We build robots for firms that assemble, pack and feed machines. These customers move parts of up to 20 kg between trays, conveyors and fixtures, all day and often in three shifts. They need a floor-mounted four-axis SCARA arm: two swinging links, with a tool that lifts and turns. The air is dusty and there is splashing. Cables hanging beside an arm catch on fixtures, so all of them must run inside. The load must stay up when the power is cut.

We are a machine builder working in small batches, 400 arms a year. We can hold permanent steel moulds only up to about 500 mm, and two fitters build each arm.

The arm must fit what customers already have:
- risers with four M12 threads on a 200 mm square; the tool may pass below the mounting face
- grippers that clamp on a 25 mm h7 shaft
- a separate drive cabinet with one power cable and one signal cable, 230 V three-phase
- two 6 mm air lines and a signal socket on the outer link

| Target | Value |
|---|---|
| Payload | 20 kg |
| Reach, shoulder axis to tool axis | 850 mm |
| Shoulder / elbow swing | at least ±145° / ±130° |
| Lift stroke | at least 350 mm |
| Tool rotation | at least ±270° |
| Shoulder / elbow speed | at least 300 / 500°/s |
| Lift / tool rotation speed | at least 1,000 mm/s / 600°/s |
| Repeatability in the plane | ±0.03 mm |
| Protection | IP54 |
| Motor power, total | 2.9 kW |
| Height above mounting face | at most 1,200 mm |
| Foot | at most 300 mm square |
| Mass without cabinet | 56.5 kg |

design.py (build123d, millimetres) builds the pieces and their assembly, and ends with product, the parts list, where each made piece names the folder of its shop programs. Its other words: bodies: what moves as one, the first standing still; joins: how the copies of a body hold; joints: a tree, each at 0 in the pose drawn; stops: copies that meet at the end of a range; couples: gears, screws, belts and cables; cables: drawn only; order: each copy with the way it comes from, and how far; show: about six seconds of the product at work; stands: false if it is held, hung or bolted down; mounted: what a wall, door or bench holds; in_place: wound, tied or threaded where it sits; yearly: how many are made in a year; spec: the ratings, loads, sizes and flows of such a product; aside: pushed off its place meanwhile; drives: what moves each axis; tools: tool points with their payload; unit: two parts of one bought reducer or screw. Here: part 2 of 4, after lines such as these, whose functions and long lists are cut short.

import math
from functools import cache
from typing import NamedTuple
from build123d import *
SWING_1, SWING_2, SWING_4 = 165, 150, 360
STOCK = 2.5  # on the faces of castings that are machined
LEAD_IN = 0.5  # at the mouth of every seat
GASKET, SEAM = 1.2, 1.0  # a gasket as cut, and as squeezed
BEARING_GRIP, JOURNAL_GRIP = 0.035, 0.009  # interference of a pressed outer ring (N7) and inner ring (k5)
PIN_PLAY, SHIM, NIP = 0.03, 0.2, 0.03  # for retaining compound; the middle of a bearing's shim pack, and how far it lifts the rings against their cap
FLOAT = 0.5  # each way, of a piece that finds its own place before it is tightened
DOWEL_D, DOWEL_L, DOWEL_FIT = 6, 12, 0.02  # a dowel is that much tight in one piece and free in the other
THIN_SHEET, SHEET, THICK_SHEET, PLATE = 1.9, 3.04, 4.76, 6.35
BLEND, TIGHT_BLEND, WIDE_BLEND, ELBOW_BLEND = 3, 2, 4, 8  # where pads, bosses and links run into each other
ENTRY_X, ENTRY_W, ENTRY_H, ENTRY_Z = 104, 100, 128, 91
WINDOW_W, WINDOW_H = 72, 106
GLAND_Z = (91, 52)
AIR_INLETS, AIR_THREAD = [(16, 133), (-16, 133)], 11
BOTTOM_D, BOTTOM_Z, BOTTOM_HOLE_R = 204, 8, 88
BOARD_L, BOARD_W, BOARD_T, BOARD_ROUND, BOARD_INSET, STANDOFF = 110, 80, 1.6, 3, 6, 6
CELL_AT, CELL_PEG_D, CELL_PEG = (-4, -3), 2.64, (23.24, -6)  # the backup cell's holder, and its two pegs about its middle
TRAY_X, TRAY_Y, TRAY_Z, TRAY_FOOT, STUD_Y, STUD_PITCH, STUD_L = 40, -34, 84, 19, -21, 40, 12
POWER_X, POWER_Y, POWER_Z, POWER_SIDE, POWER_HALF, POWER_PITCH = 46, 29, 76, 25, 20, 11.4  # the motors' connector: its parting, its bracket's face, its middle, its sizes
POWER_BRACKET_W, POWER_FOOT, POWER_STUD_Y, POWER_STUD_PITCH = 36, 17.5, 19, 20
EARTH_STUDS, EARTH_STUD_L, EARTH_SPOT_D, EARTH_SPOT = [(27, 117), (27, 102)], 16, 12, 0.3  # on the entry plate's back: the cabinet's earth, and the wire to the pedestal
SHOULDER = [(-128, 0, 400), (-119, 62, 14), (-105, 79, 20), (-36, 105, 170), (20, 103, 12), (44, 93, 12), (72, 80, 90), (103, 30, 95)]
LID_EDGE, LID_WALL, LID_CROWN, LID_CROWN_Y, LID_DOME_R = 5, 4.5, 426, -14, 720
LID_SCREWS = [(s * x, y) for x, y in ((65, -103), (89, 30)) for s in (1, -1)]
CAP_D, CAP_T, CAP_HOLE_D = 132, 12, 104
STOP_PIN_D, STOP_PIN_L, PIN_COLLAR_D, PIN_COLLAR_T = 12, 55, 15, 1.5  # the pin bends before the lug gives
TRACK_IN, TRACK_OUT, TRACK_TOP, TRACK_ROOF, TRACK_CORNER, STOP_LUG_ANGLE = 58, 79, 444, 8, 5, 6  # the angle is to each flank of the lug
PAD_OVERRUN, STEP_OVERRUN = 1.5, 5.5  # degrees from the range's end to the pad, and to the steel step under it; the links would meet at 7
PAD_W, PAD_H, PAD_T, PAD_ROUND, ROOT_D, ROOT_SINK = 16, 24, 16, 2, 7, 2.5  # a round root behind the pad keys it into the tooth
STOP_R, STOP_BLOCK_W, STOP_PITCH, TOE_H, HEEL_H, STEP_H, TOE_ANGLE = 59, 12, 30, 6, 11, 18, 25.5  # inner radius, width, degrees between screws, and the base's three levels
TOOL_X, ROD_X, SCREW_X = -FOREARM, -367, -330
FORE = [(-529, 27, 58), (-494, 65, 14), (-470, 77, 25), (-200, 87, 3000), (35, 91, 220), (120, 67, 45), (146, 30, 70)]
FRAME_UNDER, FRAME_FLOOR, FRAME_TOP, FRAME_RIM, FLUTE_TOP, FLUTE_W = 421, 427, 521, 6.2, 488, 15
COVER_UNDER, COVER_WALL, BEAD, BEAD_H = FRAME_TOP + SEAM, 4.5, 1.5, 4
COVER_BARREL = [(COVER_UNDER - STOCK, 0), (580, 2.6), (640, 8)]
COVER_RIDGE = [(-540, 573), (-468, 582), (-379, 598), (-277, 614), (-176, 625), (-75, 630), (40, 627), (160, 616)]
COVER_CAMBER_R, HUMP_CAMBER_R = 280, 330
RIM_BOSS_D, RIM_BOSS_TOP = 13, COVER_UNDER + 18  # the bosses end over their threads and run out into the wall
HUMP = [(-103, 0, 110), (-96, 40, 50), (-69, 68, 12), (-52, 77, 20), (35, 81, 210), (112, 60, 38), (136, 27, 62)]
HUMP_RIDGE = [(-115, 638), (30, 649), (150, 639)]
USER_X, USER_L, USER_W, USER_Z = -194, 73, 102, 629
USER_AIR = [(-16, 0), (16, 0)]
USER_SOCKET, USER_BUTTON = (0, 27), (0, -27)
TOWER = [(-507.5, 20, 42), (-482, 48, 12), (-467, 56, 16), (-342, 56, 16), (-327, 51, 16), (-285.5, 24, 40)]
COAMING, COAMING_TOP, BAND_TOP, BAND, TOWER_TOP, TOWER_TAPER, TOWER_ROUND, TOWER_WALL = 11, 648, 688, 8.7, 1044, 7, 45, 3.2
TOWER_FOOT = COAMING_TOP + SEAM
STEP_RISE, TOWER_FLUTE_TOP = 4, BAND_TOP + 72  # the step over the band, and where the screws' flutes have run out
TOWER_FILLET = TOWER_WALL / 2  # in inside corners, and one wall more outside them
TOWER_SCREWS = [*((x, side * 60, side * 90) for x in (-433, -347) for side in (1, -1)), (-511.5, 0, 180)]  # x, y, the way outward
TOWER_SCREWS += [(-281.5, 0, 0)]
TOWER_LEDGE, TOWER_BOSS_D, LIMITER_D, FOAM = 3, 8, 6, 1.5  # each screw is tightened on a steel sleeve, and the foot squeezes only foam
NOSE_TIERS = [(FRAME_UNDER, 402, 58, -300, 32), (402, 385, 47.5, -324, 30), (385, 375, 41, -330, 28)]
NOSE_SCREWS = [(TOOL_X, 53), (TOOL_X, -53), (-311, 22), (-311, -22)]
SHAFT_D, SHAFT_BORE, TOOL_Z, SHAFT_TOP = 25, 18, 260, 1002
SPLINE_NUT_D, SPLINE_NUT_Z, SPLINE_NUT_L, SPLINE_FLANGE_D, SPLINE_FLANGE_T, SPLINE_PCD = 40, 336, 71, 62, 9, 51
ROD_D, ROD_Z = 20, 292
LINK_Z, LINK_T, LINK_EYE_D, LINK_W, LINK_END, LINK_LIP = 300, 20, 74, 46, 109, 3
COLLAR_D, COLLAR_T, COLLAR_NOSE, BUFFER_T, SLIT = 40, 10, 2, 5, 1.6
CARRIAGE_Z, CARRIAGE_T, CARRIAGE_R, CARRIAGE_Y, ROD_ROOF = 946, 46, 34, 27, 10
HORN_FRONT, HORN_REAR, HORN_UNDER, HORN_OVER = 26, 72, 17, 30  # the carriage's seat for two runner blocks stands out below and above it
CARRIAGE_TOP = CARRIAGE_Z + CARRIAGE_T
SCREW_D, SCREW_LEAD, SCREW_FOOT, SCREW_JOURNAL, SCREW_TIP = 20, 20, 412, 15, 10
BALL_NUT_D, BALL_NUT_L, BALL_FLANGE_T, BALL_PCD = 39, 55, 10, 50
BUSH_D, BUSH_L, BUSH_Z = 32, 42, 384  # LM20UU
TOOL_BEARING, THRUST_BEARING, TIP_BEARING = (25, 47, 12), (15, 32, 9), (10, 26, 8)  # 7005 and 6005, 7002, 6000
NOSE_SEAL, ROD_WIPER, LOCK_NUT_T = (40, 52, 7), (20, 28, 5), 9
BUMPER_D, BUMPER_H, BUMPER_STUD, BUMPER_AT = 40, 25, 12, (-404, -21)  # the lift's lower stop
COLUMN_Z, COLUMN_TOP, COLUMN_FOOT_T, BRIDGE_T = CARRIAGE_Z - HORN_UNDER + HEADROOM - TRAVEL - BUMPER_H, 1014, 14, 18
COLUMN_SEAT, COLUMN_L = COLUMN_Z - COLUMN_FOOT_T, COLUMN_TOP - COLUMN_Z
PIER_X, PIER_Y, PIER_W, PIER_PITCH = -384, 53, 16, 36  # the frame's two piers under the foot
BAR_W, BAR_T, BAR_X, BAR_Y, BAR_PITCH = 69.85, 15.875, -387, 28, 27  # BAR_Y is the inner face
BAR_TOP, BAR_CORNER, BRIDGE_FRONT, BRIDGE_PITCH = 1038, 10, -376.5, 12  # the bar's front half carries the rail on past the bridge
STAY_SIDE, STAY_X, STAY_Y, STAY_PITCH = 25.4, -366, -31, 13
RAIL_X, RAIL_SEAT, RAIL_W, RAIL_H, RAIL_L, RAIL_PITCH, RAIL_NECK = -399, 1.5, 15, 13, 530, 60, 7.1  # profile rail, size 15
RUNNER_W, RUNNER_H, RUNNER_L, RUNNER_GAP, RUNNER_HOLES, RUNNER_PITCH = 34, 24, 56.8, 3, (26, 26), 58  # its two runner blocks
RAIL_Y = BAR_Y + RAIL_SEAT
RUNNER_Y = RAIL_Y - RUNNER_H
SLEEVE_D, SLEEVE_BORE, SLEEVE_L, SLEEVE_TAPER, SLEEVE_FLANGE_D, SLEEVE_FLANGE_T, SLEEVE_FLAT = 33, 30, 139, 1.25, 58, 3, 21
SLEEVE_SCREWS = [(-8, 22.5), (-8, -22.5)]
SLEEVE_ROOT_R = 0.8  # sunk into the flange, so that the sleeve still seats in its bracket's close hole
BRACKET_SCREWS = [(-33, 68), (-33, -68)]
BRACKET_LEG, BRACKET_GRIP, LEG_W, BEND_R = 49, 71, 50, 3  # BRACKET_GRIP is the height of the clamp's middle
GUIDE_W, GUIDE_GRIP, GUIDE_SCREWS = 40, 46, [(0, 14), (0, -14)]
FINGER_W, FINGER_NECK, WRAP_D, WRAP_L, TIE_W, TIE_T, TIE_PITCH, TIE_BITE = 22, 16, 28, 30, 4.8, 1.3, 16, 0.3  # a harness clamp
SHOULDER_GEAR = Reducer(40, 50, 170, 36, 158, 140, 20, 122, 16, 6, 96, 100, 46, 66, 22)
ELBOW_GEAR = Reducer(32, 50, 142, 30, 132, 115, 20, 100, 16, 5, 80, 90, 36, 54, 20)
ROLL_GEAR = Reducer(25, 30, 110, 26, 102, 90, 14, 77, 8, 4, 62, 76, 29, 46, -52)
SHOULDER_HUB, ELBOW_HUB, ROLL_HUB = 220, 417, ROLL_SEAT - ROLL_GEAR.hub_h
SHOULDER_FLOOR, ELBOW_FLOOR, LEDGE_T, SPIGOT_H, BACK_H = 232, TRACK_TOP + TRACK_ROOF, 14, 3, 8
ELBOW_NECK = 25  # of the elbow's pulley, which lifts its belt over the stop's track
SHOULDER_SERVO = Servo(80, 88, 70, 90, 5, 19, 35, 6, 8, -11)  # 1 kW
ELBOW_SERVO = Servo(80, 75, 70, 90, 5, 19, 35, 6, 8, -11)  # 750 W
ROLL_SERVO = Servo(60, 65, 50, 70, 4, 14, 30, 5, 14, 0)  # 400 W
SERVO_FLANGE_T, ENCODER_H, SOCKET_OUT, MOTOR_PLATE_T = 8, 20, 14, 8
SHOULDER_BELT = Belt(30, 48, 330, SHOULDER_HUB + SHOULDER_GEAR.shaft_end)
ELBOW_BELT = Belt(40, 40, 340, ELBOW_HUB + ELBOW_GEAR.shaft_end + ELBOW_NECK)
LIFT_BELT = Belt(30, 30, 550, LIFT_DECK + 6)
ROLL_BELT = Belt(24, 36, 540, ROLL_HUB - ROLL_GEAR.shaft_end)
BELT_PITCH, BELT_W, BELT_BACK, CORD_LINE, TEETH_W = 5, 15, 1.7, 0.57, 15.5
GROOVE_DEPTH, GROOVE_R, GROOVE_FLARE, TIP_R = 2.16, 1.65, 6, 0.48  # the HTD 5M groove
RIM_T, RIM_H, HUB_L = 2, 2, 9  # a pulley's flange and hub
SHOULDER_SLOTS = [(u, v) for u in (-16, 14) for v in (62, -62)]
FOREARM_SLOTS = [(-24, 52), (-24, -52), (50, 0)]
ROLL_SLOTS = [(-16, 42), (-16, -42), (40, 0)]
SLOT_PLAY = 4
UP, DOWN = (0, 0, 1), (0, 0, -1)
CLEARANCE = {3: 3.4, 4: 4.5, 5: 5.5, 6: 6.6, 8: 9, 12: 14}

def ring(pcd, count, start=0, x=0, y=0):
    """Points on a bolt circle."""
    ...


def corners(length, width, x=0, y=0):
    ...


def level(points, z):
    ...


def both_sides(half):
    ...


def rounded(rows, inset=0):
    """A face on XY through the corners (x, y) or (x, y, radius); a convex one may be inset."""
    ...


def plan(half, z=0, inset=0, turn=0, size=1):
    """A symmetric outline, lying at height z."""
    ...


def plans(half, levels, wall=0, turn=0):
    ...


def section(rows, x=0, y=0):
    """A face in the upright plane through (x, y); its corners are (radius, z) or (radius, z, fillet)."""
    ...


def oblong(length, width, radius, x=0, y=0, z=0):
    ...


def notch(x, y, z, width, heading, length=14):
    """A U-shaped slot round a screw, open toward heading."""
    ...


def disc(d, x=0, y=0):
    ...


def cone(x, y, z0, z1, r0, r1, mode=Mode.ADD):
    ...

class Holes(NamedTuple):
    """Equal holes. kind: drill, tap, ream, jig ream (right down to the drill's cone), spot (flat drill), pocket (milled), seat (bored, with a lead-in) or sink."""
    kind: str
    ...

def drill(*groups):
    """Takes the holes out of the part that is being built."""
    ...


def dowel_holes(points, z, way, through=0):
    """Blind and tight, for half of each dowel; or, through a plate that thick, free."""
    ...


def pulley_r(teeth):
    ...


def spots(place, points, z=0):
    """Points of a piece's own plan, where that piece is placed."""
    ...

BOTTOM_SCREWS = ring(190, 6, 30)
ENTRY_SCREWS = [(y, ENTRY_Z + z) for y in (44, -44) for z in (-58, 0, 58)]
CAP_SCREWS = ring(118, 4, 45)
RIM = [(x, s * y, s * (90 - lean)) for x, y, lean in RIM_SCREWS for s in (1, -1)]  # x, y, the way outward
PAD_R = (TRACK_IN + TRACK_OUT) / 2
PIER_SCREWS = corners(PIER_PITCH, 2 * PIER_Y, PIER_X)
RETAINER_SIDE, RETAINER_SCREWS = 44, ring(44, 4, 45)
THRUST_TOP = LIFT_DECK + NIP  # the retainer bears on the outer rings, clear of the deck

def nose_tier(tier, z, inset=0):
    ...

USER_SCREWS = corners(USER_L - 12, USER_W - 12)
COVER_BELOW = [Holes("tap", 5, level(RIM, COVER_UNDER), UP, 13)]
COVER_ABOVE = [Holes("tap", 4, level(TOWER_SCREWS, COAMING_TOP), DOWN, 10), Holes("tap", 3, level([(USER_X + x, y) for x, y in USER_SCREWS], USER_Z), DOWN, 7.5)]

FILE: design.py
def cambered(ridge, radius, wall):
    """All that lies under a roof: its ridge line, swung to both sides."""
    axis = Axis((0, 0, max(z for _, z in ridge) - radius), (1, 0, 0))
    line = [Vector(x, 0, z - wall) for x, z in ridge]
    feet = [Vector(p.X, 0, axis.position.Z + 20) for p in (line[-1], line[0])]
    rim = Wire([Edge.make_spline(line), Edge.make_line(line[-1], feet[0]), Edge.make_line(*feet), Edge.make_line(feet[1], line[0])])
    return Solid.revolve(Face(rim).rotate(axis, -60), 120, axis)


def cover_solid(wall):
    """The outside of the forearm cover or, given a wall, its hollow."""
    with BuildPart() as hump:
        loft(plans(HUMP, [(590, -1), (655, 3)], wall))
        add(cambered(HUMP_RIDGE, HUMP_CAMBER_R, wall), mode=Mode.INTERSECT)
        fillet(hump.faces().sort_by(Axis.Z)[-1].edges(), 3)
    with BuildPart() as solid:
        if wall:
            loft(plans(FORE, [(z - (k == 0), inset + (k == 0)) for k, (z, inset) in enumerate(COVER_BARREL)], wall), ruled=True)
        else:
            loft(plans(FORE, COVER_BARREL))
        add(cambered(COVER_RIDGE, COVER_CAMBER_R, wall), mode=Mode.INTERSECT)
        if not wall:
            fillet(solid.faces().sort_by(Axis.Z)[-1].edges(), 3)
        coaming = Solid.make_loft([face.outer_wire() for face in plans(TOWER, [(550, -COAMING - 2.5), (COAMING_TOP + (-7 if wall else STOCK), -COAMING)], wall)])
        for boss, blend in ((hump.part, BLEND), (coaming, TIGHT_BLEND)):
            add(boss)
            if not wall:
                fillet(solid.edges(Select.NEW), blend)
    return solid.part


@cache
def cover_room():
    """The hollow of the cover, less its bosses; it runs out under the tower and the user plate."""
    with BuildPart() as room:
        add(cover_solid(COVER_WALL))
        for x, y, heading in RIM:
            cone(x, y, COVER_UNDER - STOCK - 2, RIM_BOSS_TOP, RIM_BOSS_D / 2, RIM_BOSS_D / 2, Mode.SUBTRACT)
            run_out = disc(RIM_BOSS_D, x, y).moved(Pos(Z=RIM_BOSS_TOP)), disc(2, *ring(8, 1, heading, x, y)[0]).moved(Pos(Z=RIM_BOSS_TOP + RIM_BOSS_D))
            loft(run_out, mode=Mode.SUBTRACT)
        for x, y, _ in TOWER_SCREWS:
            cone(x, y, COAMING_TOP - 17, COAMING_TOP, 5, 6, Mode.SUBTRACT)
        loft([oblong(USER_L - inset, USER_W - inset, 6, USER_X, 0, z) for inset, z in ((22, 600), (26, USER_Z + 16))])
        loft(plans(TOWER, [(COAMING_TOP - 8, 2.4), (COAMING_TOP + 16, 3.5)]))
    return room.part


@cache
def cover_body():
    with BuildPart() as body:
        add(cover_solid(0))
        loft(plans(FORE, [(COVER_UNDER - STOCK, -BEAD - 0.2), (COVER_UNDER + BEAD_H - BEAD, -BEAD), (COVER_UNDER + BEAD_H + 0.5, 0.5)]), ruled=True)
        loft([oblong(USER_L + grow, USER_W + grow, 8, USER_X, 0, z) for grow, z in ((1.5, 605), (0, USER_Z + STOCK))])
        fillet(body.edges(Select.NEW), TIGHT_BLEND)
    return body.part


def make_forearm_cover():
    with BuildPart() as cover:
        add(cover_body())
        add(cover_room(), mode=Mode.SUBTRACT)
        split(bisect_by=Plane.XY.offset(COVER_UNDER), keep=Keep.TOP)
        extrude(plan(TOWER, COAMING_TOP, -15), 5, mode=Mode.SUBTRACT)
        extrude(oblong(USER_L + 4, USER_W + 4, 8, USER_X, 0, USER_Z), 5, mode=Mode.SUBTRACT)
        drill(*COVER_BELOW, *COVER_ABOVE)
    return cover.part


def tower_solid(wall):
    """The outside of the tower or, given a wall, its hollow."""
    front, rear = TOWER[0][0] + TOWER_TAPER - 2, TOWER[-1][0] - TOWER_TAPER - 2
    r, top, low = TOWER_ROUND - wall, TOWER_TOP - wall, TOWER_TOP - 150
    side = [(front - 40, 600), (front - 40, low), (front - 8 + wall, low), (front - 1 + wall, top, r), (rear + 1 - wall, top, r), (rear + 14 - wall, low), (rear + 40, low), (rear + 40, 600)]
    step = BAND_TOP - wall / 2
    with BuildPart() as solid:
        loft(plans(TOWER, [(TOWER_FOOT, -BAND), (step, -BAND + 1), (step + STEP_RISE, 0), (TOWER_TOP + 6, TOWER_TAPER)], wall), ruled=True)
        for z, radius in ((step, TOWER_FILLET + TOWER_WALL - wall), (step + STEP_RISE, TOWER_FILLET + wall)):
            fillet(solid.edges().filter_by_position(Axis.Z, z - 0.1, z + 0.1), radius)
        extrude(section(side), 100, both=True, mode=Mode.INTERSECT)
        roof = [face for face in solid.faces() if face.center().Z > TOWER_TOP - 25]
        fillet([edge for edge in Shell(roof).edges() if sum(edge in face.edges() for face in roof) == 1], 6 - wall)
    return solid.part


def tower_flute(x, y, heading, z, width):
    return notch(*ring(1.6, 1, heading, x, y)[0], z, width, heading)


def make_tower():
    with BuildPart() as room:
        add(tower_solid(TOWER_WALL))
        for x, y, heading in TOWER_SCREWS:
            loft([tower_flute(x, y, heading, z, width) for z, width in ((TOWER_FOOT, 16.2), (BAND_TOP, 17), (BAND_TOP + 16, 17.3))], mode=Mode.SUBTRACT)
            fillet([edge for edge in room.edges(Select.NEW) if edge.bounding_box().size.Z > 0.05], TOWER_FILLET)
    with BuildPart() as tower:
        add(tower_solid(0))
        add(room.part, mode=Mode.SUBTRACT)
        for x, y, heading in TOWER_SCREWS:
            loft([tower_flute(x, y, heading, z, width) for z, width in ((TOWER_FOOT + TOWER_LEDGE, 10), (BAND_TOP, 10.8), (TOWER_FLUTE_TOP, 12.2))], mode=Mode.SUBTRACT)
            cone(x, y, COAMING_TOP, TOWER_FOOT, TOWER_BOSS_D / 2, TOWER_BOSS_D / 2)
        drill(Holes("drill", LIMITER_D + 0.2, level(TOWER_SCREWS, COAMING_TOP), UP, SEAM + TOWER_LEDGE, True))
    return tower.part


# ---------------------------------------------------------------- plates, gaskets and brackets; each lies on z = 0
def pierced(outline, *holes):
    """An outline less round holes, given as (diameter, points)."""
    return outline.cut(*(disc(d, x, y) for d, points in holes for x, y, *_ in points)).face()


def flat_piece(outline, thickness, *holes):
    with BuildPart() as piece:
        extrude(outline, thickness, UP)
        drill(*holes)
    return piece.part


def countersunk(size, points, top):
    return [Holes("drill", CLEARANCE[size], level(points, top), DOWN, top, True), Holes("sink", round(2.24 * size + 0.1, 1), level(points, top), DOWN, 0)]


BOARD_SCREWS = corners(BOARD_L - 2 * BOARD_INSET, BOARD_W - 2 * BOARD_INSET)
ON_ENTRY = [(y, z - ENTRY_Z) for y, z in ENTRY_SCREWS]
GLANDS, INLETS = [(0, z - ENTRY_Z) for z in GLAND_Z], [(y, z - ENTRY_Z) for y, z in AIR_INLETS]
STUDS = [(y, z - ENTRY_Z + side * pitch / 2) for y, z, pitch in ((STUD_Y, TRAY_Z, STUD_PITCH), (POWER_STUD_Y, POWER_Z, POWER_STUD_PITCH)) for side in (1, -1)]
ENTRY_EARTHS = [(y, z - ENTRY_Z) for y, z in EARTH_STUDS]
ENTRY_SPOTS = [Holes("spot", EARTH_SPOT_D, level(ENTRY_EARTHS, 0), UP, EARTH_SPOT)]  # left bare for the earth terminals
ENTRY_PLATE_HOLES = [Holes("drill", CLEARANCE[4], level(ON_ENTRY, PLATE), DOWN, PLATE, True), Holes("tap", 25, level(GLANDS, PLATE), DOWN, PLATE, True), Holes("tap", AIR_THREAD, level(INLETS, PLATE), DOWN, PLATE, True),
                     Holes("drill", 4, level(STUDS, PLATE), DOWN, PLATE, True), Holes("drill", 5, level(ENTRY_EARTHS, PLATE), DOWN, PLATE, True)]
USER_PLATE_HOLES = [Holes("drill", CLEARANCE[3], level(USER_SCREWS, THICK_SHEET), DOWN, THICK_SHEET, True), Holes("tap", AIR_THREAD, level(USER_AIR, THICK_SHEET), DOWN, THICK_SHEET, True),
                    Holes("tap", 12, level([USER_SOCKET, USER_BUTTON], THICK_SHEET), DOWN, THICK_SHEET, True)]


def make_bottom_plate():
    return flat_piece(pierced(disc(BOTTOM_D), (CLEARANCE[4], BOTTOM_SCREWS)), THIN_SHEET)


def make_entry_plate():
    return flat_piece(oblong(ENTRY_W, ENTRY_H, 6), PLATE, *ENTRY_PLATE_HOLES, *ENTRY_SPOTS)


def make_user_plate():
    return flat_piece(oblong(USER_L - 1, USER_W - 1, 7), THICK_SHEET, *USER_PLATE_HOLES)


def gasket(outline, opening, size, screws, ears=0):
    with BuildSketch() as shape:
        add(outline)
        add(opening, mode=Mode.SUBTRACT)
        with Locations(*(p[:2] for p in screws)):
            if ears:
                Circle(ears)
            Circle(CLEARANCE[size] / 2, mode=Mode.SUBTRACT)
        add(outline, mode=Mode.INTERSECT)
    return flat_piece(shape.face(), GASKET)


def make_bottom_gasket():
    return gasket(disc(BOTTOM_D), disc(2 * BOTTOM_HOLE_R + 2), 4, BOTTOM_SCREWS)


def make_entry_gasket():
    return gasket(oblong(ENTRY_W, ENTRY_H, 6), oblong(WINDOW_W, WINDOW_H, 10), 4, ON_ENTRY)


def make_lid_gasket():
    return gasket(plan(SHOULDER, 0, LID_EDGE - 0.5, 90), plan(SHOULDER, 0, LID_EDGE + 6, 90), 4, LID_SCREWS, 7)


def make_cap_gasket():
    return gasket(disc(CAP_D), disc(CAP_HOLE_D + 2), 4, CAP_SCREWS)


def make_forearm_gasket():
    return gasket(plan(FORE, 0, 0.2), plan(FORE, 0, 5.5), 5, RIM, 7)


def make_tower_gasket():
    """Closed-cell foam, notched round the bosses on which the tower stands."""
    outline = plan(TOWER, 0, -BAND)
    with BuildSketch() as shape:
        add(outline)
        add(plan(TOWER, 0, 1), mode=Mode.SUBTRACT)
        for x, y, heading in TOWER_SCREWS:
            add(notch(x, y, 0, TOWER_BOSS_D + 7, heading))
            add(notch(x, y, 0, TOWER_BOSS_D + 0.4, heading), mode=Mode.SUBTRACT)
        add(outline, mode=Mode.INTERSECT)
    return flat_piece(shape.face(), FOAM)


def make_user_gasket():
    return gasket(oblong(USER_L - 1, USER_W - 1, 7), oblong(USER_L - 24, USER_W - 24, 6), 3, USER_SCREWS)


def make_buffer():
    return flat_piece(pierced(disc(COLLAR_D - 2), (SHAFT_D + 0.4, [(0, 0)])), BUFFER_T)


def make_interface_board():
    pegs = [tuple(Vector(CELL_AT) + Vector(CELL_PEG) * side) for side in (1, -1)]
    return flat_piece(pierced(oblong(BOARD_L, BOARD_W, BOARD_ROUND), (3.2, BOARD_SCREWS), (CELL_PEG_D, pegs)), BOARD_T)


class Angle(NamedTuple):
    """Sheet with one bend: the flat on z = 0, the leg as it lies along x from the bend, and how far toward -x its inner face stands."""
    flat: Face
    leg: Face
    reach: float
    width: float
    t: float


def bent(angle, *holes):
    outer = BEND_R + angle.t
    with BuildPart() as piece:
        extrude(angle.flat, angle.t, UP)
        revolve(oblong(angle.t, angle.width, 0, -angle.reach - angle.t / 2, 0, outer), Axis((BEND_R - angle.reach, 0, outer), (0, -1, 0)), 90)
        extrude(angle.leg.moved(Plane((-angle.reach, 0, outer), x_dir=UP, z_dir=(-1, 0, 0)).location), angle.t, (-1, 0, 0))
        drill(*holes)
    return piece.part


def tray():
    """Carries the board on the back of the entry plate, so that both draw out together."""
    reach, outer, w = ENTRY_X + SEAM - THIN_SHEET - TRAY_X, BEND_R + THIN_SHEET, BOARD_W / 2
    web = pierced(plan([(BEND_R - reach, w, 0), (BOARD_L / 2, w, BOARD_ROUND)]), (4.2, BOARD_SCREWS))
    foot = pierced(plan([(0, w, 0), (TRAY_FOOT - outer, w, BOARD_ROUND)]), (CLEARANCE[4], both_sides([(STUD_Y - TRAY_Y - outer, STUD_PITCH / 2)])))
    return Angle(web, foot, reach, BOARD_W, THIN_SHEET)


def make_board_tray():
    return bent(tray())


POWER_SCREWS = [(POWER_HALF / 2, side * 7) for side in (1, -1)]  # from the connector's parting, into its socket


def power_bracket():
    """Carries the motors' connector on the back of the entry plate."""
    reach, outer, w = ENTRY_X + SEAM - THIN_SHEET - POWER_X, BEND_R + THIN_SHEET, POWER_BRACKET_W / 2
    web = pierced(plan([(BEND_R - reach, w, 0), (POWER_HALF, w, BOARD_ROUND)]), (CLEARANCE[3], POWER_SCREWS))
    foot = pierced(plan([(0, w, 0), (POWER_FOOT - outer, w, BOARD_ROUND)]), (CLEARANCE[4], both_sides([(POWER_Y - POWER_STUD_Y - BEND_R, POWER_STUD_PITCH / 2)])))
    return Angle(web, foot, reach, POWER_BRACKET_W, THIN_SHEET)


def make_connector_bracket():
    return bent(power_bracket())


def finger(grip):
    """One edge of a harness clamp's finger, out to its end; a notch keeps each of the two ties in place."""
    w, neck, half = FINGER_W / 2, FINGER_NECK / 2, TIE_W / 2 + 1
    notches = [row for x in (grip - TIE_PITCH / 2, grip + TIE_PITCH / 2) for row in ((x - half, w, 1), (x - half, neck, 1), (x + half, neck, 1), (x + half, w, 1))]
    return [(grip - WRAP_L / 2 - 2, w, 5), *notches, (grip + WRAP_L / 2 + 2, w, 3)]


def bracket():
    """Holds a joint's cable sleeve, and on its finger the upper end of the harness that twists in it."""
    root, w, (x, y) = BEND_R - BRACKET_LEG, LEG_W / 2, BRACKET_SCREWS[0]
    foot = plan([(root, w, 0), (x - 7, w, 2), (x - 7, y + 6.5, 5), (x + 6, y + 6.5, 5), (SLEEVE_FLAT, 22, 8)])
    upright = plan([(0, w, 0), (10, w, 5), *finger(BRACKET_GRIP - BEND_R - SHEET)])
    return Angle(pierced(foot, (CLEARANCE[5], BRACKET_SCREWS), (SLEEVE_D + 0.4, [(0, 0)])), upright, BRACKET_LEG, LEG_W, SHEET)


BRACKET_HOLES = [Holes("tap", 3, level(SLEEVE_SCREWS, SHEET), DOWN, SHEET, True)]


def make_sleeve_bracket():
    return bent(bracket(), *BRACKET_HOLES)


def make_harness_guide():
    """Holds the lower end of a joint's twisting length."""
    return flat_piece(pierced(plan([(-6, GUIDE_W / 2, 4), (6, GUIDE_W / 2, 5), *finger(GUIDE_GRIP)]), (CLEARANCE[4], GUIDE_SCREWS)), SHEET)


# ---------------------------------------------------------------- round pieces
SLEEVE_HOLES = [Holes("drill", CLEARANCE[3], level(SLEEVE_SCREWS, SLEEVE_FLANGE_T), DOWN, SLEEVE_FLANGE_T, True)]


def turned(rows):
    revolve(section(rows), Axis.Z)


def make_cable_sleeve():
    r, bore, rim, top, root = SLEEVE_D / 2, SLEEVE_BORE / 2, SLEEVE_FLANGE_D / 2, SLEEVE_FLANGE_T, SLEEVE_ROOT_R
    relief = [(r, root, root), (r + 2 * root, root, root), (r + 4 * root, 0)]
    with BuildPart() as sleeve:
        turned([(bore, top, 2), (bore - SLEEVE_TAPER, -SLEEVE_L), (r - SLEEVE_TAPER, -SLEEVE_L, 1), *relief, (rim, 0), (rim, top)])
        split(bisect_by=Plane.YZ.offset(SLEEVE_FLAT), keep=Keep.BOTTOM)
        drill(*SLEEVE_HOLES)
    return sleeve.part


CAP_SEAT = 4
CAP_PROFILE = [(0, -CAP_T), (18, -CAP_T, 150), (CAP_D / 2, -7, 3), (CAP_D / 2, 0), (0, 0)]
CAP_BELOW = [Holes("pocket", 11.113, level(CAP_SCREWS, -CAP_T), UP, CAP_T - CAP_SEAT)]
CAP_ABOVE = [Holes("drill", CLEARANCE[4], level(CAP_SCREWS, 0), DOWN, CAP_SEAT, True)]


def make_elbow_cap():
    with BuildPart() as cap:
        turned(CAP_PROFILE)
        drill(*CAP_BELOW, *CAP_ABOVE)
    return cap.part


ADAPTER_D, NUT_PILOT = 87, 2
ADAPTER_Z = SPLINE_NUT_Z + SPLINE_NUT_L - NUT_PILOT
ADAPTER_T = ROLL_HUB - ADAPTER_Z
ROLL_HUB_SCREWS, SPLINE_SCREWS = ring(ROLL_GEAR.hub_pcd, ROLL_GEAR.hub_screws, 22.5), ring(SPLINE_PCD, 4, 45)
ADAPTER_HOLES = [Holes("spot", 7.5, level(ROLL_HUB_SCREWS, 0), UP, 4.5), Holes("drill", CLEARANCE[4], level(ROLL_HUB_SCREWS, 4.5), UP, ADAPTER_T - 4.5, True),
                 Holes("tap", 5, level(SPLINE_SCREWS, NUT_PILOT), UP, ADAPTER_T - NUT_PILOT, True)]


def adapter_profile():
    r, low, high, top, c = ADAPTER_D / 2, SPLINE_FLANGE_D / 2, ROLL_GEAR.spigot_d / 2, ADAPTER_T, LEAD_IN
    return [(14, NUT_PILOT), (low, NUT_PILOT), (low, c), (low + c, 0), (r - c, 0), (r, c), (r, top - c), (r - c, top), (high + c, top), (high, top - c), (high, top - SPIGOT_H - 0.5), (14, top - SPIGOT_H - 0.5)]


def make_nut_adapter():
    with BuildPart() as adapter:
        turned(adapter_profile())
        drill(*ADAPTER_HOLES)
    return adapter.part


PINCH_X, PINCH_SEAT, COLLAR_NOSE_D = (COLLAR_D + SHAFT_D) / 4, 4.5, 31
COLLAR_HOLES = [Holes("pocket", 7.6, [(PINCH_X, -17, COLLAR_T / 2)], (0, 1, 0), 17 - PINCH_SEAT),
                Holes("spot", CLEARANCE[4], [(PINCH_X, -PINCH_SEAT, COLLAR_T / 2)], (0, 1, 0), PINCH_SEAT + SLIT / 2),
                Holes("tap", 4, [(PINCH_X, SLIT / 2, COLLAR_T / 2)], (0, 1, 0), 14, True)]


def collar_profile():
    r, bore, top, c = COLLAR_D / 2, SHAFT_D / 2, COLLAR_T + COLLAR_NOSE, LEAD_IN
    return [(bore, c), (bore + c, 0), (r - c, 0), (r, c), (r, COLLAR_T - c), (r - c, COLLAR_T), (COLLAR_NOSE_D / 2, COLLAR_T), (COLLAR_NOSE_D / 2, top), (bore + c, top), (bore, top - c)]


def make_shaft_collar():
    with BuildPart() as collar:
        turned(collar_profile())
        extrude(oblong(COLLAR_D / 2, SLIT, 0, COLLAR_D / 2), COLLAR_T + COLLAR_NOSE, mode=Mode.SUBTRACT)
        drill(*COLLAR_HOLES)
    return collar.part


ROD_L = CARRIAGE_TOP - ROD_ROOF - ROD_Z
ROD_HOLES = [Holes("tap", 8, [(0, 0, ROD_L)], DOWN, 20)]


def make_guide_rod():
    r = ROD_D / 2 - 0.005  # g6
    with BuildPart() as rod:
        turned([(0, 0), (r - 1, 0), (r, 1), (r, ROD_L - 1), (r - 1, ROD_L), (0, ROD_L)])
        drill(*ROD_HOLES)
    return rod.part


def stop_pin_profile():
    r, collar = STOP_PIN_D / 2, PIN_COLLAR_D / 2
    return [(0, 0), (collar, 0), (collar, PIN_COLLAR_T), (r, PIN_COLLAR_T), (r, STOP_PIN_L - 1), (r - 1, STOP_PIN_L), (0, STOP_PIN_L)]


def make_stop_pin():
    """Its collar keeps the buffer sleeve on, and meets the pedestal's block before the sleeve is crushed."""
    with BuildPart() as pin:
        turned(stop_pin_profile())
    return pin.part


# ---------------------------------------------------------------- pulleys: teeth up from z = 0, a flange below it
def groove_side(teeth):
    """Half a groove about +x: where its tip radius leaves the rim, that radius's centre, both ends of the flank, and the root's centre."""
    r, flare = pulley_r(teeth), math.radians(GROOVE_FLARE)
    root, across = Vector(r - GROOVE_DEPTH + GROOVE_R, 0), Vector(-math.sin(flare), math.cos(flare))
    turn = flare + math.asin((GROOVE_R + TIP_R + root.dot(across)) / (r - TIP_R))
    out = Vector(math.cos(turn), math.sin(turn))
    tip = out * (r - TIP_R)
    return out * r, tip, tip - across * TIP_R, root + across * GROOVE_R, root


def teeth_on(teeth):
    """Cuts the HTD grooves of the pulley that is being built."""
    rim, _, flank_top, flank_foot, root = groove_side(teeth)
    with BuildSketch() as groove:
        with BuildLine():
            Polyline((rim.X + 1, 0), (rim.X + 1, rim.Y), rim)
            RadiusArc(rim, flank_top, TIP_R)
            Line(flank_top, flank_foot)
            RadiusArc(flank_foot, (root.X - GROOVE_R, 0), -GROOVE_R)
            mirror(about=Plane.XZ)
        make_face()
    with BuildSketch() as grooves:
        with PolarLocations(0, teeth):
            add(groove.sketch)
    extrude(grooves.sketch, TEETH_W, UP, mode=Mode.SUBTRACT)


def pulley_rim(teeth):
    r = pulley_r(teeth)
    return [(r + RIM_H, -RIM_T), (r + RIM_H, 0), (r, 0), (r, TEETH_W)]


def keyway_top(shaft_d, key):
    """DIN 6885 hub groove, from the axis."""
    return shaft_d / 2 + {5: 2.3, 6: 2.8}[key]


def keyed_pulley(teeth, bore, key, hub_d, hub_l, *holes):
    """A stock pulley with a flange on each side, since its shaft stands upright."""
    r, rim, foot, top, c = bore / 2, pulley_r(teeth) + RIM_H, -RIM_T - hub_l, TEETH_W + RIM_T, LEAD_IN
    with BuildPart() as pulley:
        turned([(r, foot + c), (r + c, foot), (hub_d / 2 - 1, foot), (hub_d / 2, foot + 1), (hub_d / 2, -RIM_T), *pulley_rim(teeth), (rim, TEETH_W), (rim, top), (r + c, top), (r, top - c)])
        teeth_on(teeth)
        extrude(oblong(keyway_top(bore, key), key, 0, keyway_top(bore, key) / 2, 0, foot), top - foot, mode=Mode.SUBTRACT)
        drill(*holes)
    return pulley.part


def hub_d(servo):
    return servo.shaft_d + 2 * servo.key + 6

def set_screw_hole(servo):
    r = hub_d(servo) / 2
    return Holes("tap", servo.screw, [(r, 0, -RIM_T - HUB_L / 2)], (-1, 0, 0), r - keyway_top(servo.shaft_d, servo.key), True)


def motor_pulley(teeth, servo):
    return keyed_pulley(teeth, servo.shaft_d, servo.key, hub_d(servo), HUB_L, set_screw_hole(servo))


def input_screws(gear):
    return ring((gear.bore + gear.shaft_d) / 2 + 1, 4, 45)


def input_holes(gear, neck):
    return [Holes("spot", 7.5, level(input_screws(gear), TEETH_W), DOWN, 4.5), Holes("drill", CLEARANCE[4], level(input_screws(gear), TEETH_W - 4.5), DOWN, TEETH_W - 4.5 + neck, True)]


def input_profile(teeth, gear, neck):
    r, pilot, foot, c = gear.bore / 2, gear.shaft_d / 2, -RIM_T - neck, LEAD_IN
    under = [(pilot + 3, foot), (pilot + 3, -RIM_T)] if neck else []
    return [(r, -neck), (pilot, -neck), (pilot, foot + c), (pilot + c, foot), *under, *pulley_rim(teeth), (r + 0.3, TEETH_W), (r, TEETH_W - 0.3)]


def input_pulley(teeth, gear, neck=0):
    """The driven pulley, piloted on a reducer's hollow shaft."""
    with BuildPart() as pulley:
        turned(input_profile(teeth, gear, neck))
        teeth_on(teeth)
        drill(*input_holes(gear, neck))
    return pulley.part


def make_motor_pulley_30():
    return motor_pulley(SHOULDER_BELT.small, SHOULDER_SERVO)


def make_motor_pulley_40():
    return motor_pulley(ELBOW_BELT.small, ELBOW_SERVO)


def make_motor_pulley_24():
    return motor_pulley(ROLL_BELT.small, ROLL_SERVO)


def make_shoulder_pulley():
    return input_pulley(SHOULDER_BELT.large, SHOULDER_GEAR)


def make_elbow_pulley():
    return input_pulley(ELBOW_BELT.large, ELBOW_GEAR, ELBOW_NECK)


def make_roll_pulley():
    return input_pulley(ROLL_BELT.large, ROLL_GEAR)


SCREW_KEY, SCREW_HUB_D, SCREW_HUB_L = 5, 23, LIFT_BELT.z - RIM_T - THRUST_TOP


def make_screw_pulley():
    return keyed_pulley(LIFT_BELT.large, SCREW_JOURNAL, SCREW_KEY, SCREW_HUB_D, SCREW_HUB_L)


# ---------------------------------------------------------------- milled pieces; most lie on z = 0
def servo_screws(servo):
    return ring(servo.pcd, 4, 45)


def plate_holes(servo):
    return [Holes("seat", servo.pilot_d, [(0, 0, MOTOR_PLATE_T)], DOWN, MOTOR_PLATE_T, True), Holes("tap", servo.screw, level(servo_screws(servo), MOTOR_PLATE_T), DOWN, MOTOR_PLATE_T, True)]


SLOT_W = 5.556
SHOULDER_PLATE = [(-41, 38, 4), (-26, 69, 6), (23, 69, 6), (41, 38, 4)]
FOREARM_PLATE = [(-41, 40, 4), (-33, 59, 5), (-14, 59, 5), (-2, 41, 12), (39, 41, 5), (59, 8, 6)]
ROLL_PLATE = [(-31, 31, 4), (-25, 49, 5), (-7, 49, 5), (3, 31, 12), (30, 31, 5), (49, 8, 6)]


def motor_plate(servo, outline, slots):
    with BuildPart() as plate:
        extrude(plan(outline), MOTOR_PLATE_T)
        with BuildSketch():
            with Locations(*slots):
                SlotCenterToCenter(SLOT_PLAY, SLOT_W)
        extrude(amount=MOTOR_PLATE_T, mode=Mode.SUBTRACT)
        drill(*plate_holes(servo))
    return plate.part


def make_shoulder_motor_plate():
    return motor_plate(SHOULDER_SERVO, SHOULDER_PLATE, SHOULDER_SLOTS)


def make_forearm_motor_plate():
    return motor_plate(ELBOW_SERVO, FOREARM_PLATE, FOREARM_SLOTS)


def make_roll_motor_plate():
    return motor_plate(ROLL_SERVO, ROLL_PLATE, ROLL_SLOTS)


ROD_OFFSET, SCREW_OFFSET = ROD_X - TOOL_X, SCREW_X - TOOL_X
LINK_PINCH_X, LINK_PINCH_SEAT, BEARING_LIP_D = 98.5, LINK_W / 2 - 6.5, 43.5
LINK_HOLES = [Holes("seat", TOOL_BEARING[1] - BEARING_GRIP, [(0, 0, LINK_T)], DOWN, LINK_T - LINK_LIP), Holes("pocket", BEARING_LIP_D, [(0, 0, LINK_LIP)], DOWN, LINK_LIP, True),
              Holes("seat", ROD_D, [(ROD_OFFSET, 0, LINK_T)], DOWN, LINK_T, True)]
LINK_SIDE = [Holes("spot", 11, [(LINK_PINCH_X, -LINK_W / 2, LINK_T / 2)], (0, 1, 0), LINK_W / 2 - LINK_PINCH_SEAT),
             Holes("spot", CLEARANCE[6], [(LINK_PINCH_X, -LINK_PINCH_SEAT, LINK_T / 2)], (0, 1, 0), LINK_PINCH_SEAT + SLIT / 2),
             Holes("tap", 6, [(LINK_PINCH_X, SLIT / 2, LINK_T / 2)], (0, 1, 0), (LINK_W - SLIT) / 2, True),
             Holes("tap", 5, [(ROD_OFFSET, -LINK_W / 2, LINK_T / 2)], (0, 1, 0), (LINK_W - ROD_D) / 2 + 1, True)]


def link_outline():
    with BuildSketch() as outline:
        Circle(LINK_EYE_D / 2)
        with Locations((LINK_END / 2, 0)):
            RectangleRounded(LINK_END, LINK_W, 2)
        fillet(outline.vertices().group_by(Axis.X)[-3], 10)
    return outline.face()


def make_link_plate():
    with BuildPart() as plate:
        extrude(link_outline(), LINK_T, UP)
        extrude(oblong(30, SLIT, 0, ROD_OFFSET + 15), LINK_T, mode=Mode.SUBTRACT)
        drill(*LINK_HOLES, *LINK_SIDE)
    return plate.part


RUNNER_OFFSET, STAY_OFFSET = RAIL_X - TOOL_X, STAY_X - TOOL_X
CARRIAGE_END, STAY_GAP, BELT_GAP = SCREW_OFFSET + 22, 1.5, 19.05  # the lift belt is changed through the gap behind the nut
CARRIAGE = [(-CARRIAGE_R, CARRIAGE_R, CARRIAGE_R), (8, CARRIAGE_R, 20), (20, CARRIAGE_Y, 20), (CARRIAGE_END, CARRIAGE_Y, 6), (CARRIAGE_END, -CARRIAGE_Y, 6),
            (STAY_OFFSET + 12, -CARRIAGE_Y, 20), (STAY_OFFSET - 4, -CARRIAGE_R, 6), (-CARRIAGE_R, -CARRIAGE_R, CARRIAGE_R)]
HORN_L, HORN_MIDDLE = HORN_UNDER + CARRIAGE_T + HORN_OVER, (CARRIAGE_T + HORN_OVER - HORN_UNDER) / 2
# Across the carriage: the runner blocks' slot, against whose rear wall a set screw pushes each, and the stay's; each is (from x, to x, y of its floor)
RUNNER_SLOT = (RUNNER_OFFSET - RUNNER_W / 2 - 0.5, RUNNER_OFFSET + RUNNER_W / 2, RUNNER_Y)
STAY_SLOT = (STAY_OFFSET - STAY_SIDE / 2 - STAY_GAP, STAY_OFFSET + STAY_SIDE / 2 + STAY_GAP, STAY_Y + STAY_SIDE / 2 + STAY_GAP)
RUNNER_LEVELS, PUSH_PITCH, PUSH_Y = [HORN_MIDDLE + side * RUNNER_PITCH / 2 for side in (-1, 1)], 76, RUNNER_Y + 7
CARRIAGE_SCREWS = ring(58, 3, 180)
BALL_SCREWS = corners(BALL_PCD * math.sin(math.radians(30)), BALL_PCD * math.cos(math.radians(30)))
CARRIAGE_LIP = CARRIAGE_T + NIP - 2 * TOOL_BEARING[2] - SHIM
# Only the tool shaft has a seat that fits: the ball nut and the rod stand free in theirs, and are screwed to a face
CARRIAGE_HOLES = [Holes("seat", TOOL_BEARING[1], [(0, 0, CARRIAGE_T)], DOWN, CARRIAGE_T - CARRIAGE_LIP), Holes("pocket", BEARING_LIP_D, [(0, 0, CARRIAGE_LIP)], DOWN, CARRIAGE_LIP, True),
                  Holes("drill", CLEARANCE[8], [(ROD_OFFSET, 0, CARRIAGE_T)], DOWN, ROD_ROOF, True), Holes("pocket", BALL_NUT_D + 2 * FLOAT, [(SCREW_OFFSET, 0, CARRIAGE_T)], DOWN, CARRIAGE_T, True),
                  Holes("tap", 4, level(CARRIAGE_SCREWS, CARRIAGE_T), DOWN, 9)]
CARRIAGE_BELOW = [Holes("pocket", ROD_D + 2 * FLOAT, [(ROD_OFFSET, 0, 0)], UP, CARRIAGE_T - ROD_ROOF), Holes("tap", 5, spots(Pos(SCREW_OFFSET, 0), BALL_SCREWS), UP, 12),
                  Holes("sink", BALL_NUT_D + 2 * FLOAT + 2 * LEAD_IN, [(SCREW_OFFSET, 0, 0)], UP, 0)]
CARRIAGE_SIDE = [Holes("drill", CLEARANCE[4], [(x, -CARRIAGE_R, z) for middle in RUNNER_LEVELS for x, z in corners(*RUNNER_HOLES, RUNNER_OFFSET, middle)], (0, 1, 0), RUNNER_Y + CARRIAGE_R, True)]
CARRIAGE_FRONT = [Holes("tap", 6, [(HORN_FRONT, PUSH_Y, HORN_MIDDLE + side * PUSH_PITCH / 2) for side in (-1, 1)], (1, 0, 0), RUNNER_SLOT[0] - HORN_FRONT, True)]


def make_carriage():
    with BuildPart() as carriage:
        extrude(rounded(CARRIAGE), CARRIAGE_T, UP)
        extrude(oblong(HORN_REAR - HORN_FRONT, CARRIAGE_Y + CARRIAGE_R, 0, (HORN_FRONT + HORN_REAR) / 2, (CARRIAGE_Y - CARRIAGE_R) / 2, -HORN_UNDER), HORN_L)
        for x0, x1, floor in (RUNNER_SLOT, STAY_SLOT):
            extrude(oblong(x1 - x0, CARRIAGE_R, 0, (x0 + x1) / 2, floor + math.copysign(CARRIAGE_R / 2, floor), -HORN_UNDER), HORN_L, mode=Mode.SUBTRACT)
        extrude(oblong(BALL_NUT_D, BELT_GAP, 0, CARRIAGE_END), CARRIAGE_T, mode=Mode.SUBTRACT)
        drill(*CARRIAGE_HOLES, *CARRIAGE_BELOW, *CARRIAGE_SIDE, *CARRIAGE_FRONT)
    return carriage.part


def make_carriage_cap():
    """Clamps the outer rings of the tool shaft's bearing pair; its flat clears the runner blocks' seat."""
    with BuildSketch() as outline:
        Circle(CARRIAGE_R)
        with Locations((HORN_FRONT - 0.5, 0)):
            Rectangle(CARRIAGE_R, 2 * CARRIAGE_R, align=(Align.MIN, Align.CENTER), mode=Mode.SUBTRACT)
        fillet(outline.vertices().group_by(Axis.X)[-1], 3)
    return flat_piece(pierced(outline.face(), (42, [(0, 0)]), (CLEARANCE[4], CARRIAGE_SCREWS)), SHEET)


RETAINER_HOLES = countersunk(4, RETAINER_SCREWS, SHEET)


def retainer_blank():
    return pierced(oblong(RETAINER_SIDE, RETAINER_SIDE, 6), (27, [(0, 0)]))


def make_bearing_retainer():
    return flat_piece(retainer_blank(), SHEET, *RETAINER_HOLES)


# The stop block is drawn about the elbow's axis
PAD_ANGLE, STEP_ANGLE = (180 - SWING_2 - STOP_LUG_ANGLE - overrun for overrun in (PAD_OVERRUN, STEP_OVERRUN))
TOOTH_H, TOOTH_R, HEAD_SLOT_W, HEAD_SLOT_H = STEP_H + PAD_H, TRACK_OUT - 1, 9.525, 5.5
STOP_LEVELS = [(PAD_ANGLE, -PAD_T, STEP_H), (STEP_ANGLE, 0, HEEL_H), (TOE_ANGLE, 0, TOE_H)]  # each flank's angle, its distance from that ray, and the floor beside it
STOP_SCREWS, STOP_DOWELS = (both_sides(ring(ELBOW_GEAR.flange_pcd, 1, k * STOP_PITCH)) for k in (1, 0.5))


def beside_tooth(side, angle, along, out):
    """A place beside the stop block's tooth: along a ray from the joint's axis, and out from that ray."""
    return Rot(0, 0, side * angle) * Pos(along, side * out)


PAD_ROOTS = [tuple(beside_tooth(side, PAD_ANGLE, PAD_R, -PAD_T - ROOT_SINK).position)[:2] for side in (1, -1)]
PAD_SCREW = [(PAD_ROOTS[0][0], 0)]
TOOTH_HOLES = [Holes("spot", ROOT_D, level(PAD_ROOTS, TOOTH_H), DOWN, PAD_H), Holes("tap", 5, level(PAD_SCREW, TOOTH_H), DOWN, 11)]
STOP_BLOCK_BELOW = [Holes("drill", CLEARANCE[5], level(STOP_SCREWS, 0), UP, TOE_H, True), Holes("ream", DOWEL_D + DOWEL_FIT, level(STOP_DOWELS, 0), UP, DOWEL_L / 2 + 0.5)]


def stop_block_outline(outer):
    with BuildSketch() as outline:
        with BuildLine():
            arc = CenterArc((0, 0), (STOP_R + outer) / 2, -STOP_PITCH, 2 * STOP_PITCH)
        SlotArc(arc, outer - STOP_R)
    return outline.face()


def make_stop_block():
    """On two dowels in the elbow reducer's flange. The forearm's lug squeezes a pad by 30%, and then meets the steel step on which that pad stands."""
    with BuildPart() as block:
        extrude(stop_block_outline(STOP_R + STOP_BLOCK_W), STEP_H, UP)
        extrude(stop_block_outline(TOOTH_R).moved(Location((0, 0, STEP_H))), PAD_H, UP)
        for angle, out, floor in STOP_LEVELS:
            for side in (1, -1):
                extrude(oblong(STOP_R, STOP_R, 0, z=floor).moved(beside_tooth(side, angle, STOP_R, out + STOP_R / 2)), TOOTH_H, mode=Mode.SUBTRACT)
        extrude(oblong(STOP_R, HEAD_SLOT_W, 0, STOP_R), HEAD_SLOT_H, mode=Mode.SUBTRACT)
        drill(*TOOTH_HOLES, *STOP_BLOCK_BELOW)
    return block.part


def make_stop_pad():
    """Its face lies on y = 0."""
    with BuildPart() as pad:
        with BuildSketch():
            add(rounded([(PAD_W / 2, 0, PAD_ROUND), (-PAD_W / 2, 0, PAD_ROUND), (-PAD_W / 2, -PAD_T, 0.5), (PAD_W / 2, -PAD_T, 0.5)]))
            with Locations((0, -PAD_T - ROOT_SINK)):
                Circle(ROOT_D / 2 - 0.05)
        extrude(amount=PAD_H)
    return pad.part


# Foot, bar, stay and bridge are drawn about the elbow's axis, as they stand
BAR_MIDDLE = BAR_Y + BAR_T / 2
BAR_DOWELS = [(BAR_X + k * BAR_PITCH / 2, BAR_MIDDLE) for k in (-1, 1)]
BAR_SCREWS, STAY_SCREWS = [(BAR_X + k * BAR_PITCH, BAR_MIDDLE) for k in (-1, 0, 1)], [(STAY_X, STAY_Y + k * STAY_PITCH / 2) for k in (-1, 1)]
BAR_TOP_SCREWS = [(BRIDGE_FRONT + k * BRIDGE_PITCH, BAR_MIDDLE) for k in (0.5, 1.5)]
COLUMN_SCREWS, BRIDGE_SCREWS, COLUMN_SCREW_SEAT = BAR_SCREWS + STAY_SCREWS, BAR_TOP_SCREWS + STAY_SCREWS, 6.5
BAR_L, FLOATING_D = BAR_TOP - COLUMN_Z, 6 + 2 * FLOAT
RAIL_MIDDLE, RAIL_SCREWS = BAR_L - RAIL_L / 2, [(0, k * RAIL_PITCH) for k in range(-4, 5)]  # from the rail's middle
BAR_FACE = [Holes("tap", 4, [(RAIL_X, RAIL_Y, RAIL_MIDDLE + z) for _, z in RAIL_SCREWS], (0, 1, 0), 10.5)]
BAR_ENDS = [Holes("tap", 6, level(BAR_SCREWS, 0), UP, 15), dowel_holes(BAR_DOWELS, 0, UP)._replace(kind="jig ream"), Holes("tap", 6, level(BAR_TOP_SCREWS, COLUMN_L), DOWN, 15)]
STAY_ENDS = [Holes("tap", 6, level(STAY_SCREWS, z), way, 15) for z, way in ((0, UP), (COLUMN_L, DOWN))]
RAIL_GROOVE = (RAIL_X - RAIL_W / 2, RAIL_X + RAIL_W / 2 + 1)  # its front wall locates the rail


def bar_step():
    """What is cut from the bar's upper end for the bridge."""
    rear, top = BAR_X + BAR_W / 2 + BAR_CORNER + 1, BAR_L + BAR_CORNER + 1
    return section([(BAR_X, COLUMN_L, BAR_CORNER), (rear, COLUMN_L, BAR_CORNER), (rear, top, BAR_CORNER), (BAR_X, top, BAR_CORNER)], y=BAR_Y)


def make_column_bar():
    with BuildPart() as bar:
        extrude(oblong(BAR_W, BAR_T, 0, BAR_X, BAR_MIDDLE), BAR_L)
        extrude(oblong(RAIL_GROOVE[1] - RAIL_GROOVE[0], 2 * RAIL_SEAT, 0, sum(RAIL_GROOVE) / 2, BAR_Y), BAR_L, mode=Mode.SUBTRACT)
        extrude(bar_step(), BAR_T, (0, 1, 0), mode=Mode.SUBTRACT)
        drill(*BAR_FACE, *BAR_ENDS)
    return bar.part


def make_column_stay():
    return flat_piece(oblong(STAY_SIDE, STAY_SIDE, 0, STAY_X, STAY_Y), COLUMN_L, *STAY_ENDS)


COLUMN_FOOT = [(-426, PIER_Y + PIER_W / 2, 10), (-352, PIER_Y + PIER_W / 2, 4)]
COLUMN_FOOT_HOLES = [Holes("drill", ROD_D + 3, [(ROD_X, 0, COLUMN_FOOT_T)], DOWN, COLUMN_FOOT_T, True), Holes("tap", 8, level([BUMPER_AT], COLUMN_FOOT_T), DOWN, COLUMN_FOOT_T, True),
                     Holes("drill", FLOATING_D, level(PIER_SCREWS, COLUMN_FOOT_T), DOWN, COLUMN_FOOT_T, True),
                     Holes("drill", CLEARANCE[6], level(COLUMN_SCREWS, COLUMN_FOOT_T), DOWN, COLUMN_FOOT_T, True), dowel_holes(BAR_DOWELS, COLUMN_FOOT_T, DOWN, COLUMN_FOOT_T)]
COLUMN_FOOT_BELOW = [Holes("spot", 11, level(COLUMN_SCREWS, 0), UP, COLUMN_SCREW_SEAT)]


def make_column_foot():
    """It floats on the frame's piers until the tool shaft has brought the rail into line."""
    return flat_piece(plan(COLUMN_FOOT), COLUMN_FOOT_T, *COLUMN_FOOT_HOLES, *COLUMN_FOOT_BELOW)


BRIDGE = [(BRIDGE_FRONT, 44, 2), (-349, 44, 6), (SCREW_X + 17, 13, 14)]
BRIDGE_HOLES = [Holes("seat", TIP_BEARING[1], [(SCREW_X, 0, BRIDGE_T)], DOWN, BRIDGE_T, True), Holes("drill", FLOATING_D, level(BRIDGE_SCREWS, BRIDGE_T), DOWN, BRIDGE_T, True)]
BRIDGE_BELOW = [Holes("sink", TIP_BEARING[1] + 2 * LEAD_IN, [(SCREW_X, 0, 0)], UP, 0)]


def make_column_bridge():
    """It floats until the screw has brought it into line. The tip bearing slides in a plain bore, so the bridge lifts off and the bearing stays."""
    return flat_piece(plan(BRIDGE), BRIDGE_T, *BRIDGE_HOLES, *BRIDGE_BELOW)


NOSE_UNDER, NOSE_SCREW_SEAT, NOSE_CHAMFER = NOSE_TIERS[-1][1], 412, 3
NOSE_FLOOR, NOSE_SEAL_Z = ADAPTER_Z - 1, NOSE_UNDER + 6
NOSE_ABOVE = [
    Holes("pocket", ROLL_GEAR.hub_d + 2, [(TOOL_X, 0, FRAME_UNDER)], DOWN, FRAME_UNDER - NOSE_FLOOR),
    Holes("pocket", SPLINE_FLANGE_D + 4, [(TOOL_X, 0, NOSE_FLOOR)], DOWN, NOSE_FLOOR - NOSE_SEAL_Z - NOSE_SEAL[2]),
    Holes("seat", NOSE_SEAL[1], [(TOOL_X, 0, NOSE_SEAL_Z + NOSE_SEAL[2])], DOWN, NOSE_SEAL[2]),
    Holes("pocket", SPLINE_NUT_D + 2, [(TOOL_X, 0, NOSE_SEAL_Z)], DOWN, NOSE_SEAL_Z - NOSE_UNDER, True),
    Holes("seat", BUSH_D, [(ROD_X, 0, FRAME_UNDER)], DOWN, FRAME_UNDER - BUSH_Z),
    Holes("seat", ROD_WIPER[1], [(ROD_X, 0, BUSH_Z)], DOWN, ROD_WIPER[2]),
    Holes("drill", ROD_D + 1, [(ROD_X, 0, BUSH_Z - ROD_WIPER[2])], DOWN, BUSH_Z - ROD_WIPER[2] - NOSE_UNDER, True),
    Holes("pocket", 28, [(SCREW_X, 0, FRAME_UNDER)], DOWN, FRAME_UNDER - SCREW_FOOT + 3),
    Holes("drill", CLEARANCE[4], level(NOSE_SCREWS, FRAME_UNDER), DOWN, FRAME_UNDER - NOSE_SCREW_SEAT, True),
]
NOSE_BELOW = [Holes("pocket", 11.113, [(x, y + math.copysign(1.2, y) * (x == TOOL_X), NOSE_TIERS[0][1]) for x, y in NOSE_SCREWS], UP, NOSE_SCREW_SEAT - NOSE_TIERS[0][1])]


def make_nose_housing():
    with BuildPart() as housing:
        for tier in NOSE_TIERS:
            extrude(nose_tier(tier, tier[1]), tier[0] - tier[1])
        step = housing.faces().filter_by(Axis.Z).filter_by_position(Axis.Z, NOSE_TIERS[1][1], NOSE_TIERS[1][1])[0]
        chamfer(step.outer_wire().edges(), NOSE_CHAMFER)
        drill(*NOSE_ABOVE, *NOSE_BELOW)
    return housing.part


# ---------------------------------------------------------------- bought units, to their catalogue sizes
def tube(bore, outside, z0, z1):
    with BuildPart() as piece:
        turned([(bore / 2, z0), (outside / 2, z0), (outside / 2, z1), (bore / 2, z1)])
    return piece.part


def gear_levels(gear):
    """Pitch radius, radius of the crossed roller race, and the heights of the flange's faces and the back."""
    return gear.size * 1.27, gear.hub_d / 2 - 4, -gear.hub_h, -gear.hub_h - gear.flange_t, -gear.hub_h - gear.flange_t - BACK_H


def hub_taps(gear):
    return Holes("tap", gear.screw, level(ring(gear.hub_pcd, gear.hub_screws, 22.5), 0), DOWN, 2 * gear.screw + 3)


def input_taps(gear):
    return Holes("tap", 4, level(input_screws(gear), gear.shaft_end), DOWN if gear.shaft_end > 0 else UP, 11)


def circular_spline(gear):
    pitch, race, front, rear, _ = gear_levels(gear)
    bore, spigot = gear.shaft_d / 2 + 0.05, gear.spigot_d / 2 - 0.01
    with BuildPart() as hub:
        turned([(bore, -6), (pitch, -6), (pitch, rear + 8), (race, rear + 8), (race, front + 0.05), (gear.hub_d / 2, front + 0.05), (gear.hub_d / 2, 0),
                (spigot, 0), (spigot, SPIGOT_H - LEAD_IN), (spigot - LEAD_IN, SPIGOT_H), (bore, SPIGOT_H)])
        drill(hub_taps(gear))
    return hub.part


def flexspline(gear, *holes):
    pitch, race, front, rear, back = gear_levels(gear)
    bore, pilot, r = gear.shaft_d / 2 + 0.05, gear.back_d / 2 - 0.01, gear.flange_d / 2 - 0.01
    with BuildPart() as flange:
        turned([(bore, back), (pilot - LEAD_IN, back), (pilot, back + LEAD_IN), (pilot, rear), (r - LEAD_IN, rear), (r, rear + LEAD_IN), (r, front - LEAD_IN), (r - LEAD_IN, front), (race + 0.05, front), (race + 0.05, rear + 7.95),
                (pitch - 0.2, rear + 7.95), (pitch - 0.2, -8), (pitch - 1.2, -8), (pitch - 1.2, rear + 7), (bore, rear + 7)])
        drill(Holes("drill", CLEARANCE[gear.screw], level(ring(gear.flange_pcd, 12), front), DOWN, gear.flange_t, True), *holes)
    return flange.part


def make_elbow_flexspline():
    return flexspline(ELBOW_GEAR, dowel_holes(spots(Rot(0, 0, 90), STOP_DOWELS), -ELBOW_GEAR.hub_h, DOWN))


def wave_generator(gear):
    pitch, _, _, rear, back = gear_levels(gear)
    bore, r, low, high = gear.bore / 2, gear.shaft_d / 2 - 0.01, min(back, gear.shaft_end), max(0, gear.shaft_end)
    with BuildPart() as shaft:
        turned([(bore, low), (r, low), (r, rear + 7.05), (r + 3, rear + 7.05), (r + 3, -8 - gear.size * 0.4), (pitch - 1.3, -8 - gear.size * 0.4), (pitch - 1.3, -8),
                (r + 3, -8), (r + 3, -6.05), (r, -6.05), (r, high), (bore, high)])
        drill(input_taps(gear))
    return shaft.part


SOCKET_H, BRAKE_SOCKET = 16, -22


def socket_at(servo, part):
    """The middle of a socket's underside: power, brake or encoder."""
    y, z = {"power": (servo.power_socket, servo.length - 22), "brake": (BRAKE_SOCKET, servo.length + 8), "encoder": (servo.encoder_socket, servo.length + servo.brake + 2)}[part]
    return (servo.side + SOCKET_OUT) / 2, y, z


def servo_socket(servo, part, width):
    x, y, z = socket_at(servo, part)
    extrude(oblong(SOCKET_OUT + 12, width, 2, x - 6, y, z), SOCKET_H)


def servo_case(servo, z0, z1):
    """A length of the square case, with its corners relieved for the screws."""
    with BuildSketch(Plane.XY.offset(z0)) as case:
        RectangleRounded(servo.side, servo.side, 2)
        with Locations(*ring(servo.pcd + 9, 4, 45)):
            RectangleRounded(4 * servo.screw, 4 * servo.screw, servo.screw, mode=Mode.SUBTRACT)
    extrude(case.sketch, z1 - z0)


def stator(servo):
    r, gap = servo.shaft_d / 2 + 0.04, servo.side / 4 + 0.5
    with BuildPart() as case:
        extrude(oblong(servo.side, servo.side, 6), SERVO_FLANGE_T)
        servo_case(servo, SERVO_FLANGE_T, servo.length)
        cone(0, 0, -3, 0, servo.pilot_d / 2 - 0.01, servo.pilot_d / 2 - 0.01)
        servo_socket(servo, "power", 14)
        revolve(section([(0, -3), (r, -3), (r, 14), (gap, 14), (gap, servo.length - 12), (r, servo.length - 12), (r, servo.length), (0, servo.length)]), Axis.Z, mode=Mode.SUBTRACT)
        drill(Holes("drill", CLEARANCE[servo.screw], level(servo_screws(servo), SERVO_FLANGE_T), DOWN, SERVO_FLANGE_T, True))
    return case.part


def key_top(shaft_d, key):
    return keyway_top(shaft_d, key) - 0.3


def shaft_key(shaft_d, key, z0, z1):
    extrude(oblong(key, key - 0.02, 0, key_top(shaft_d, key) - key / 2, 0, z0), z1 - z0)
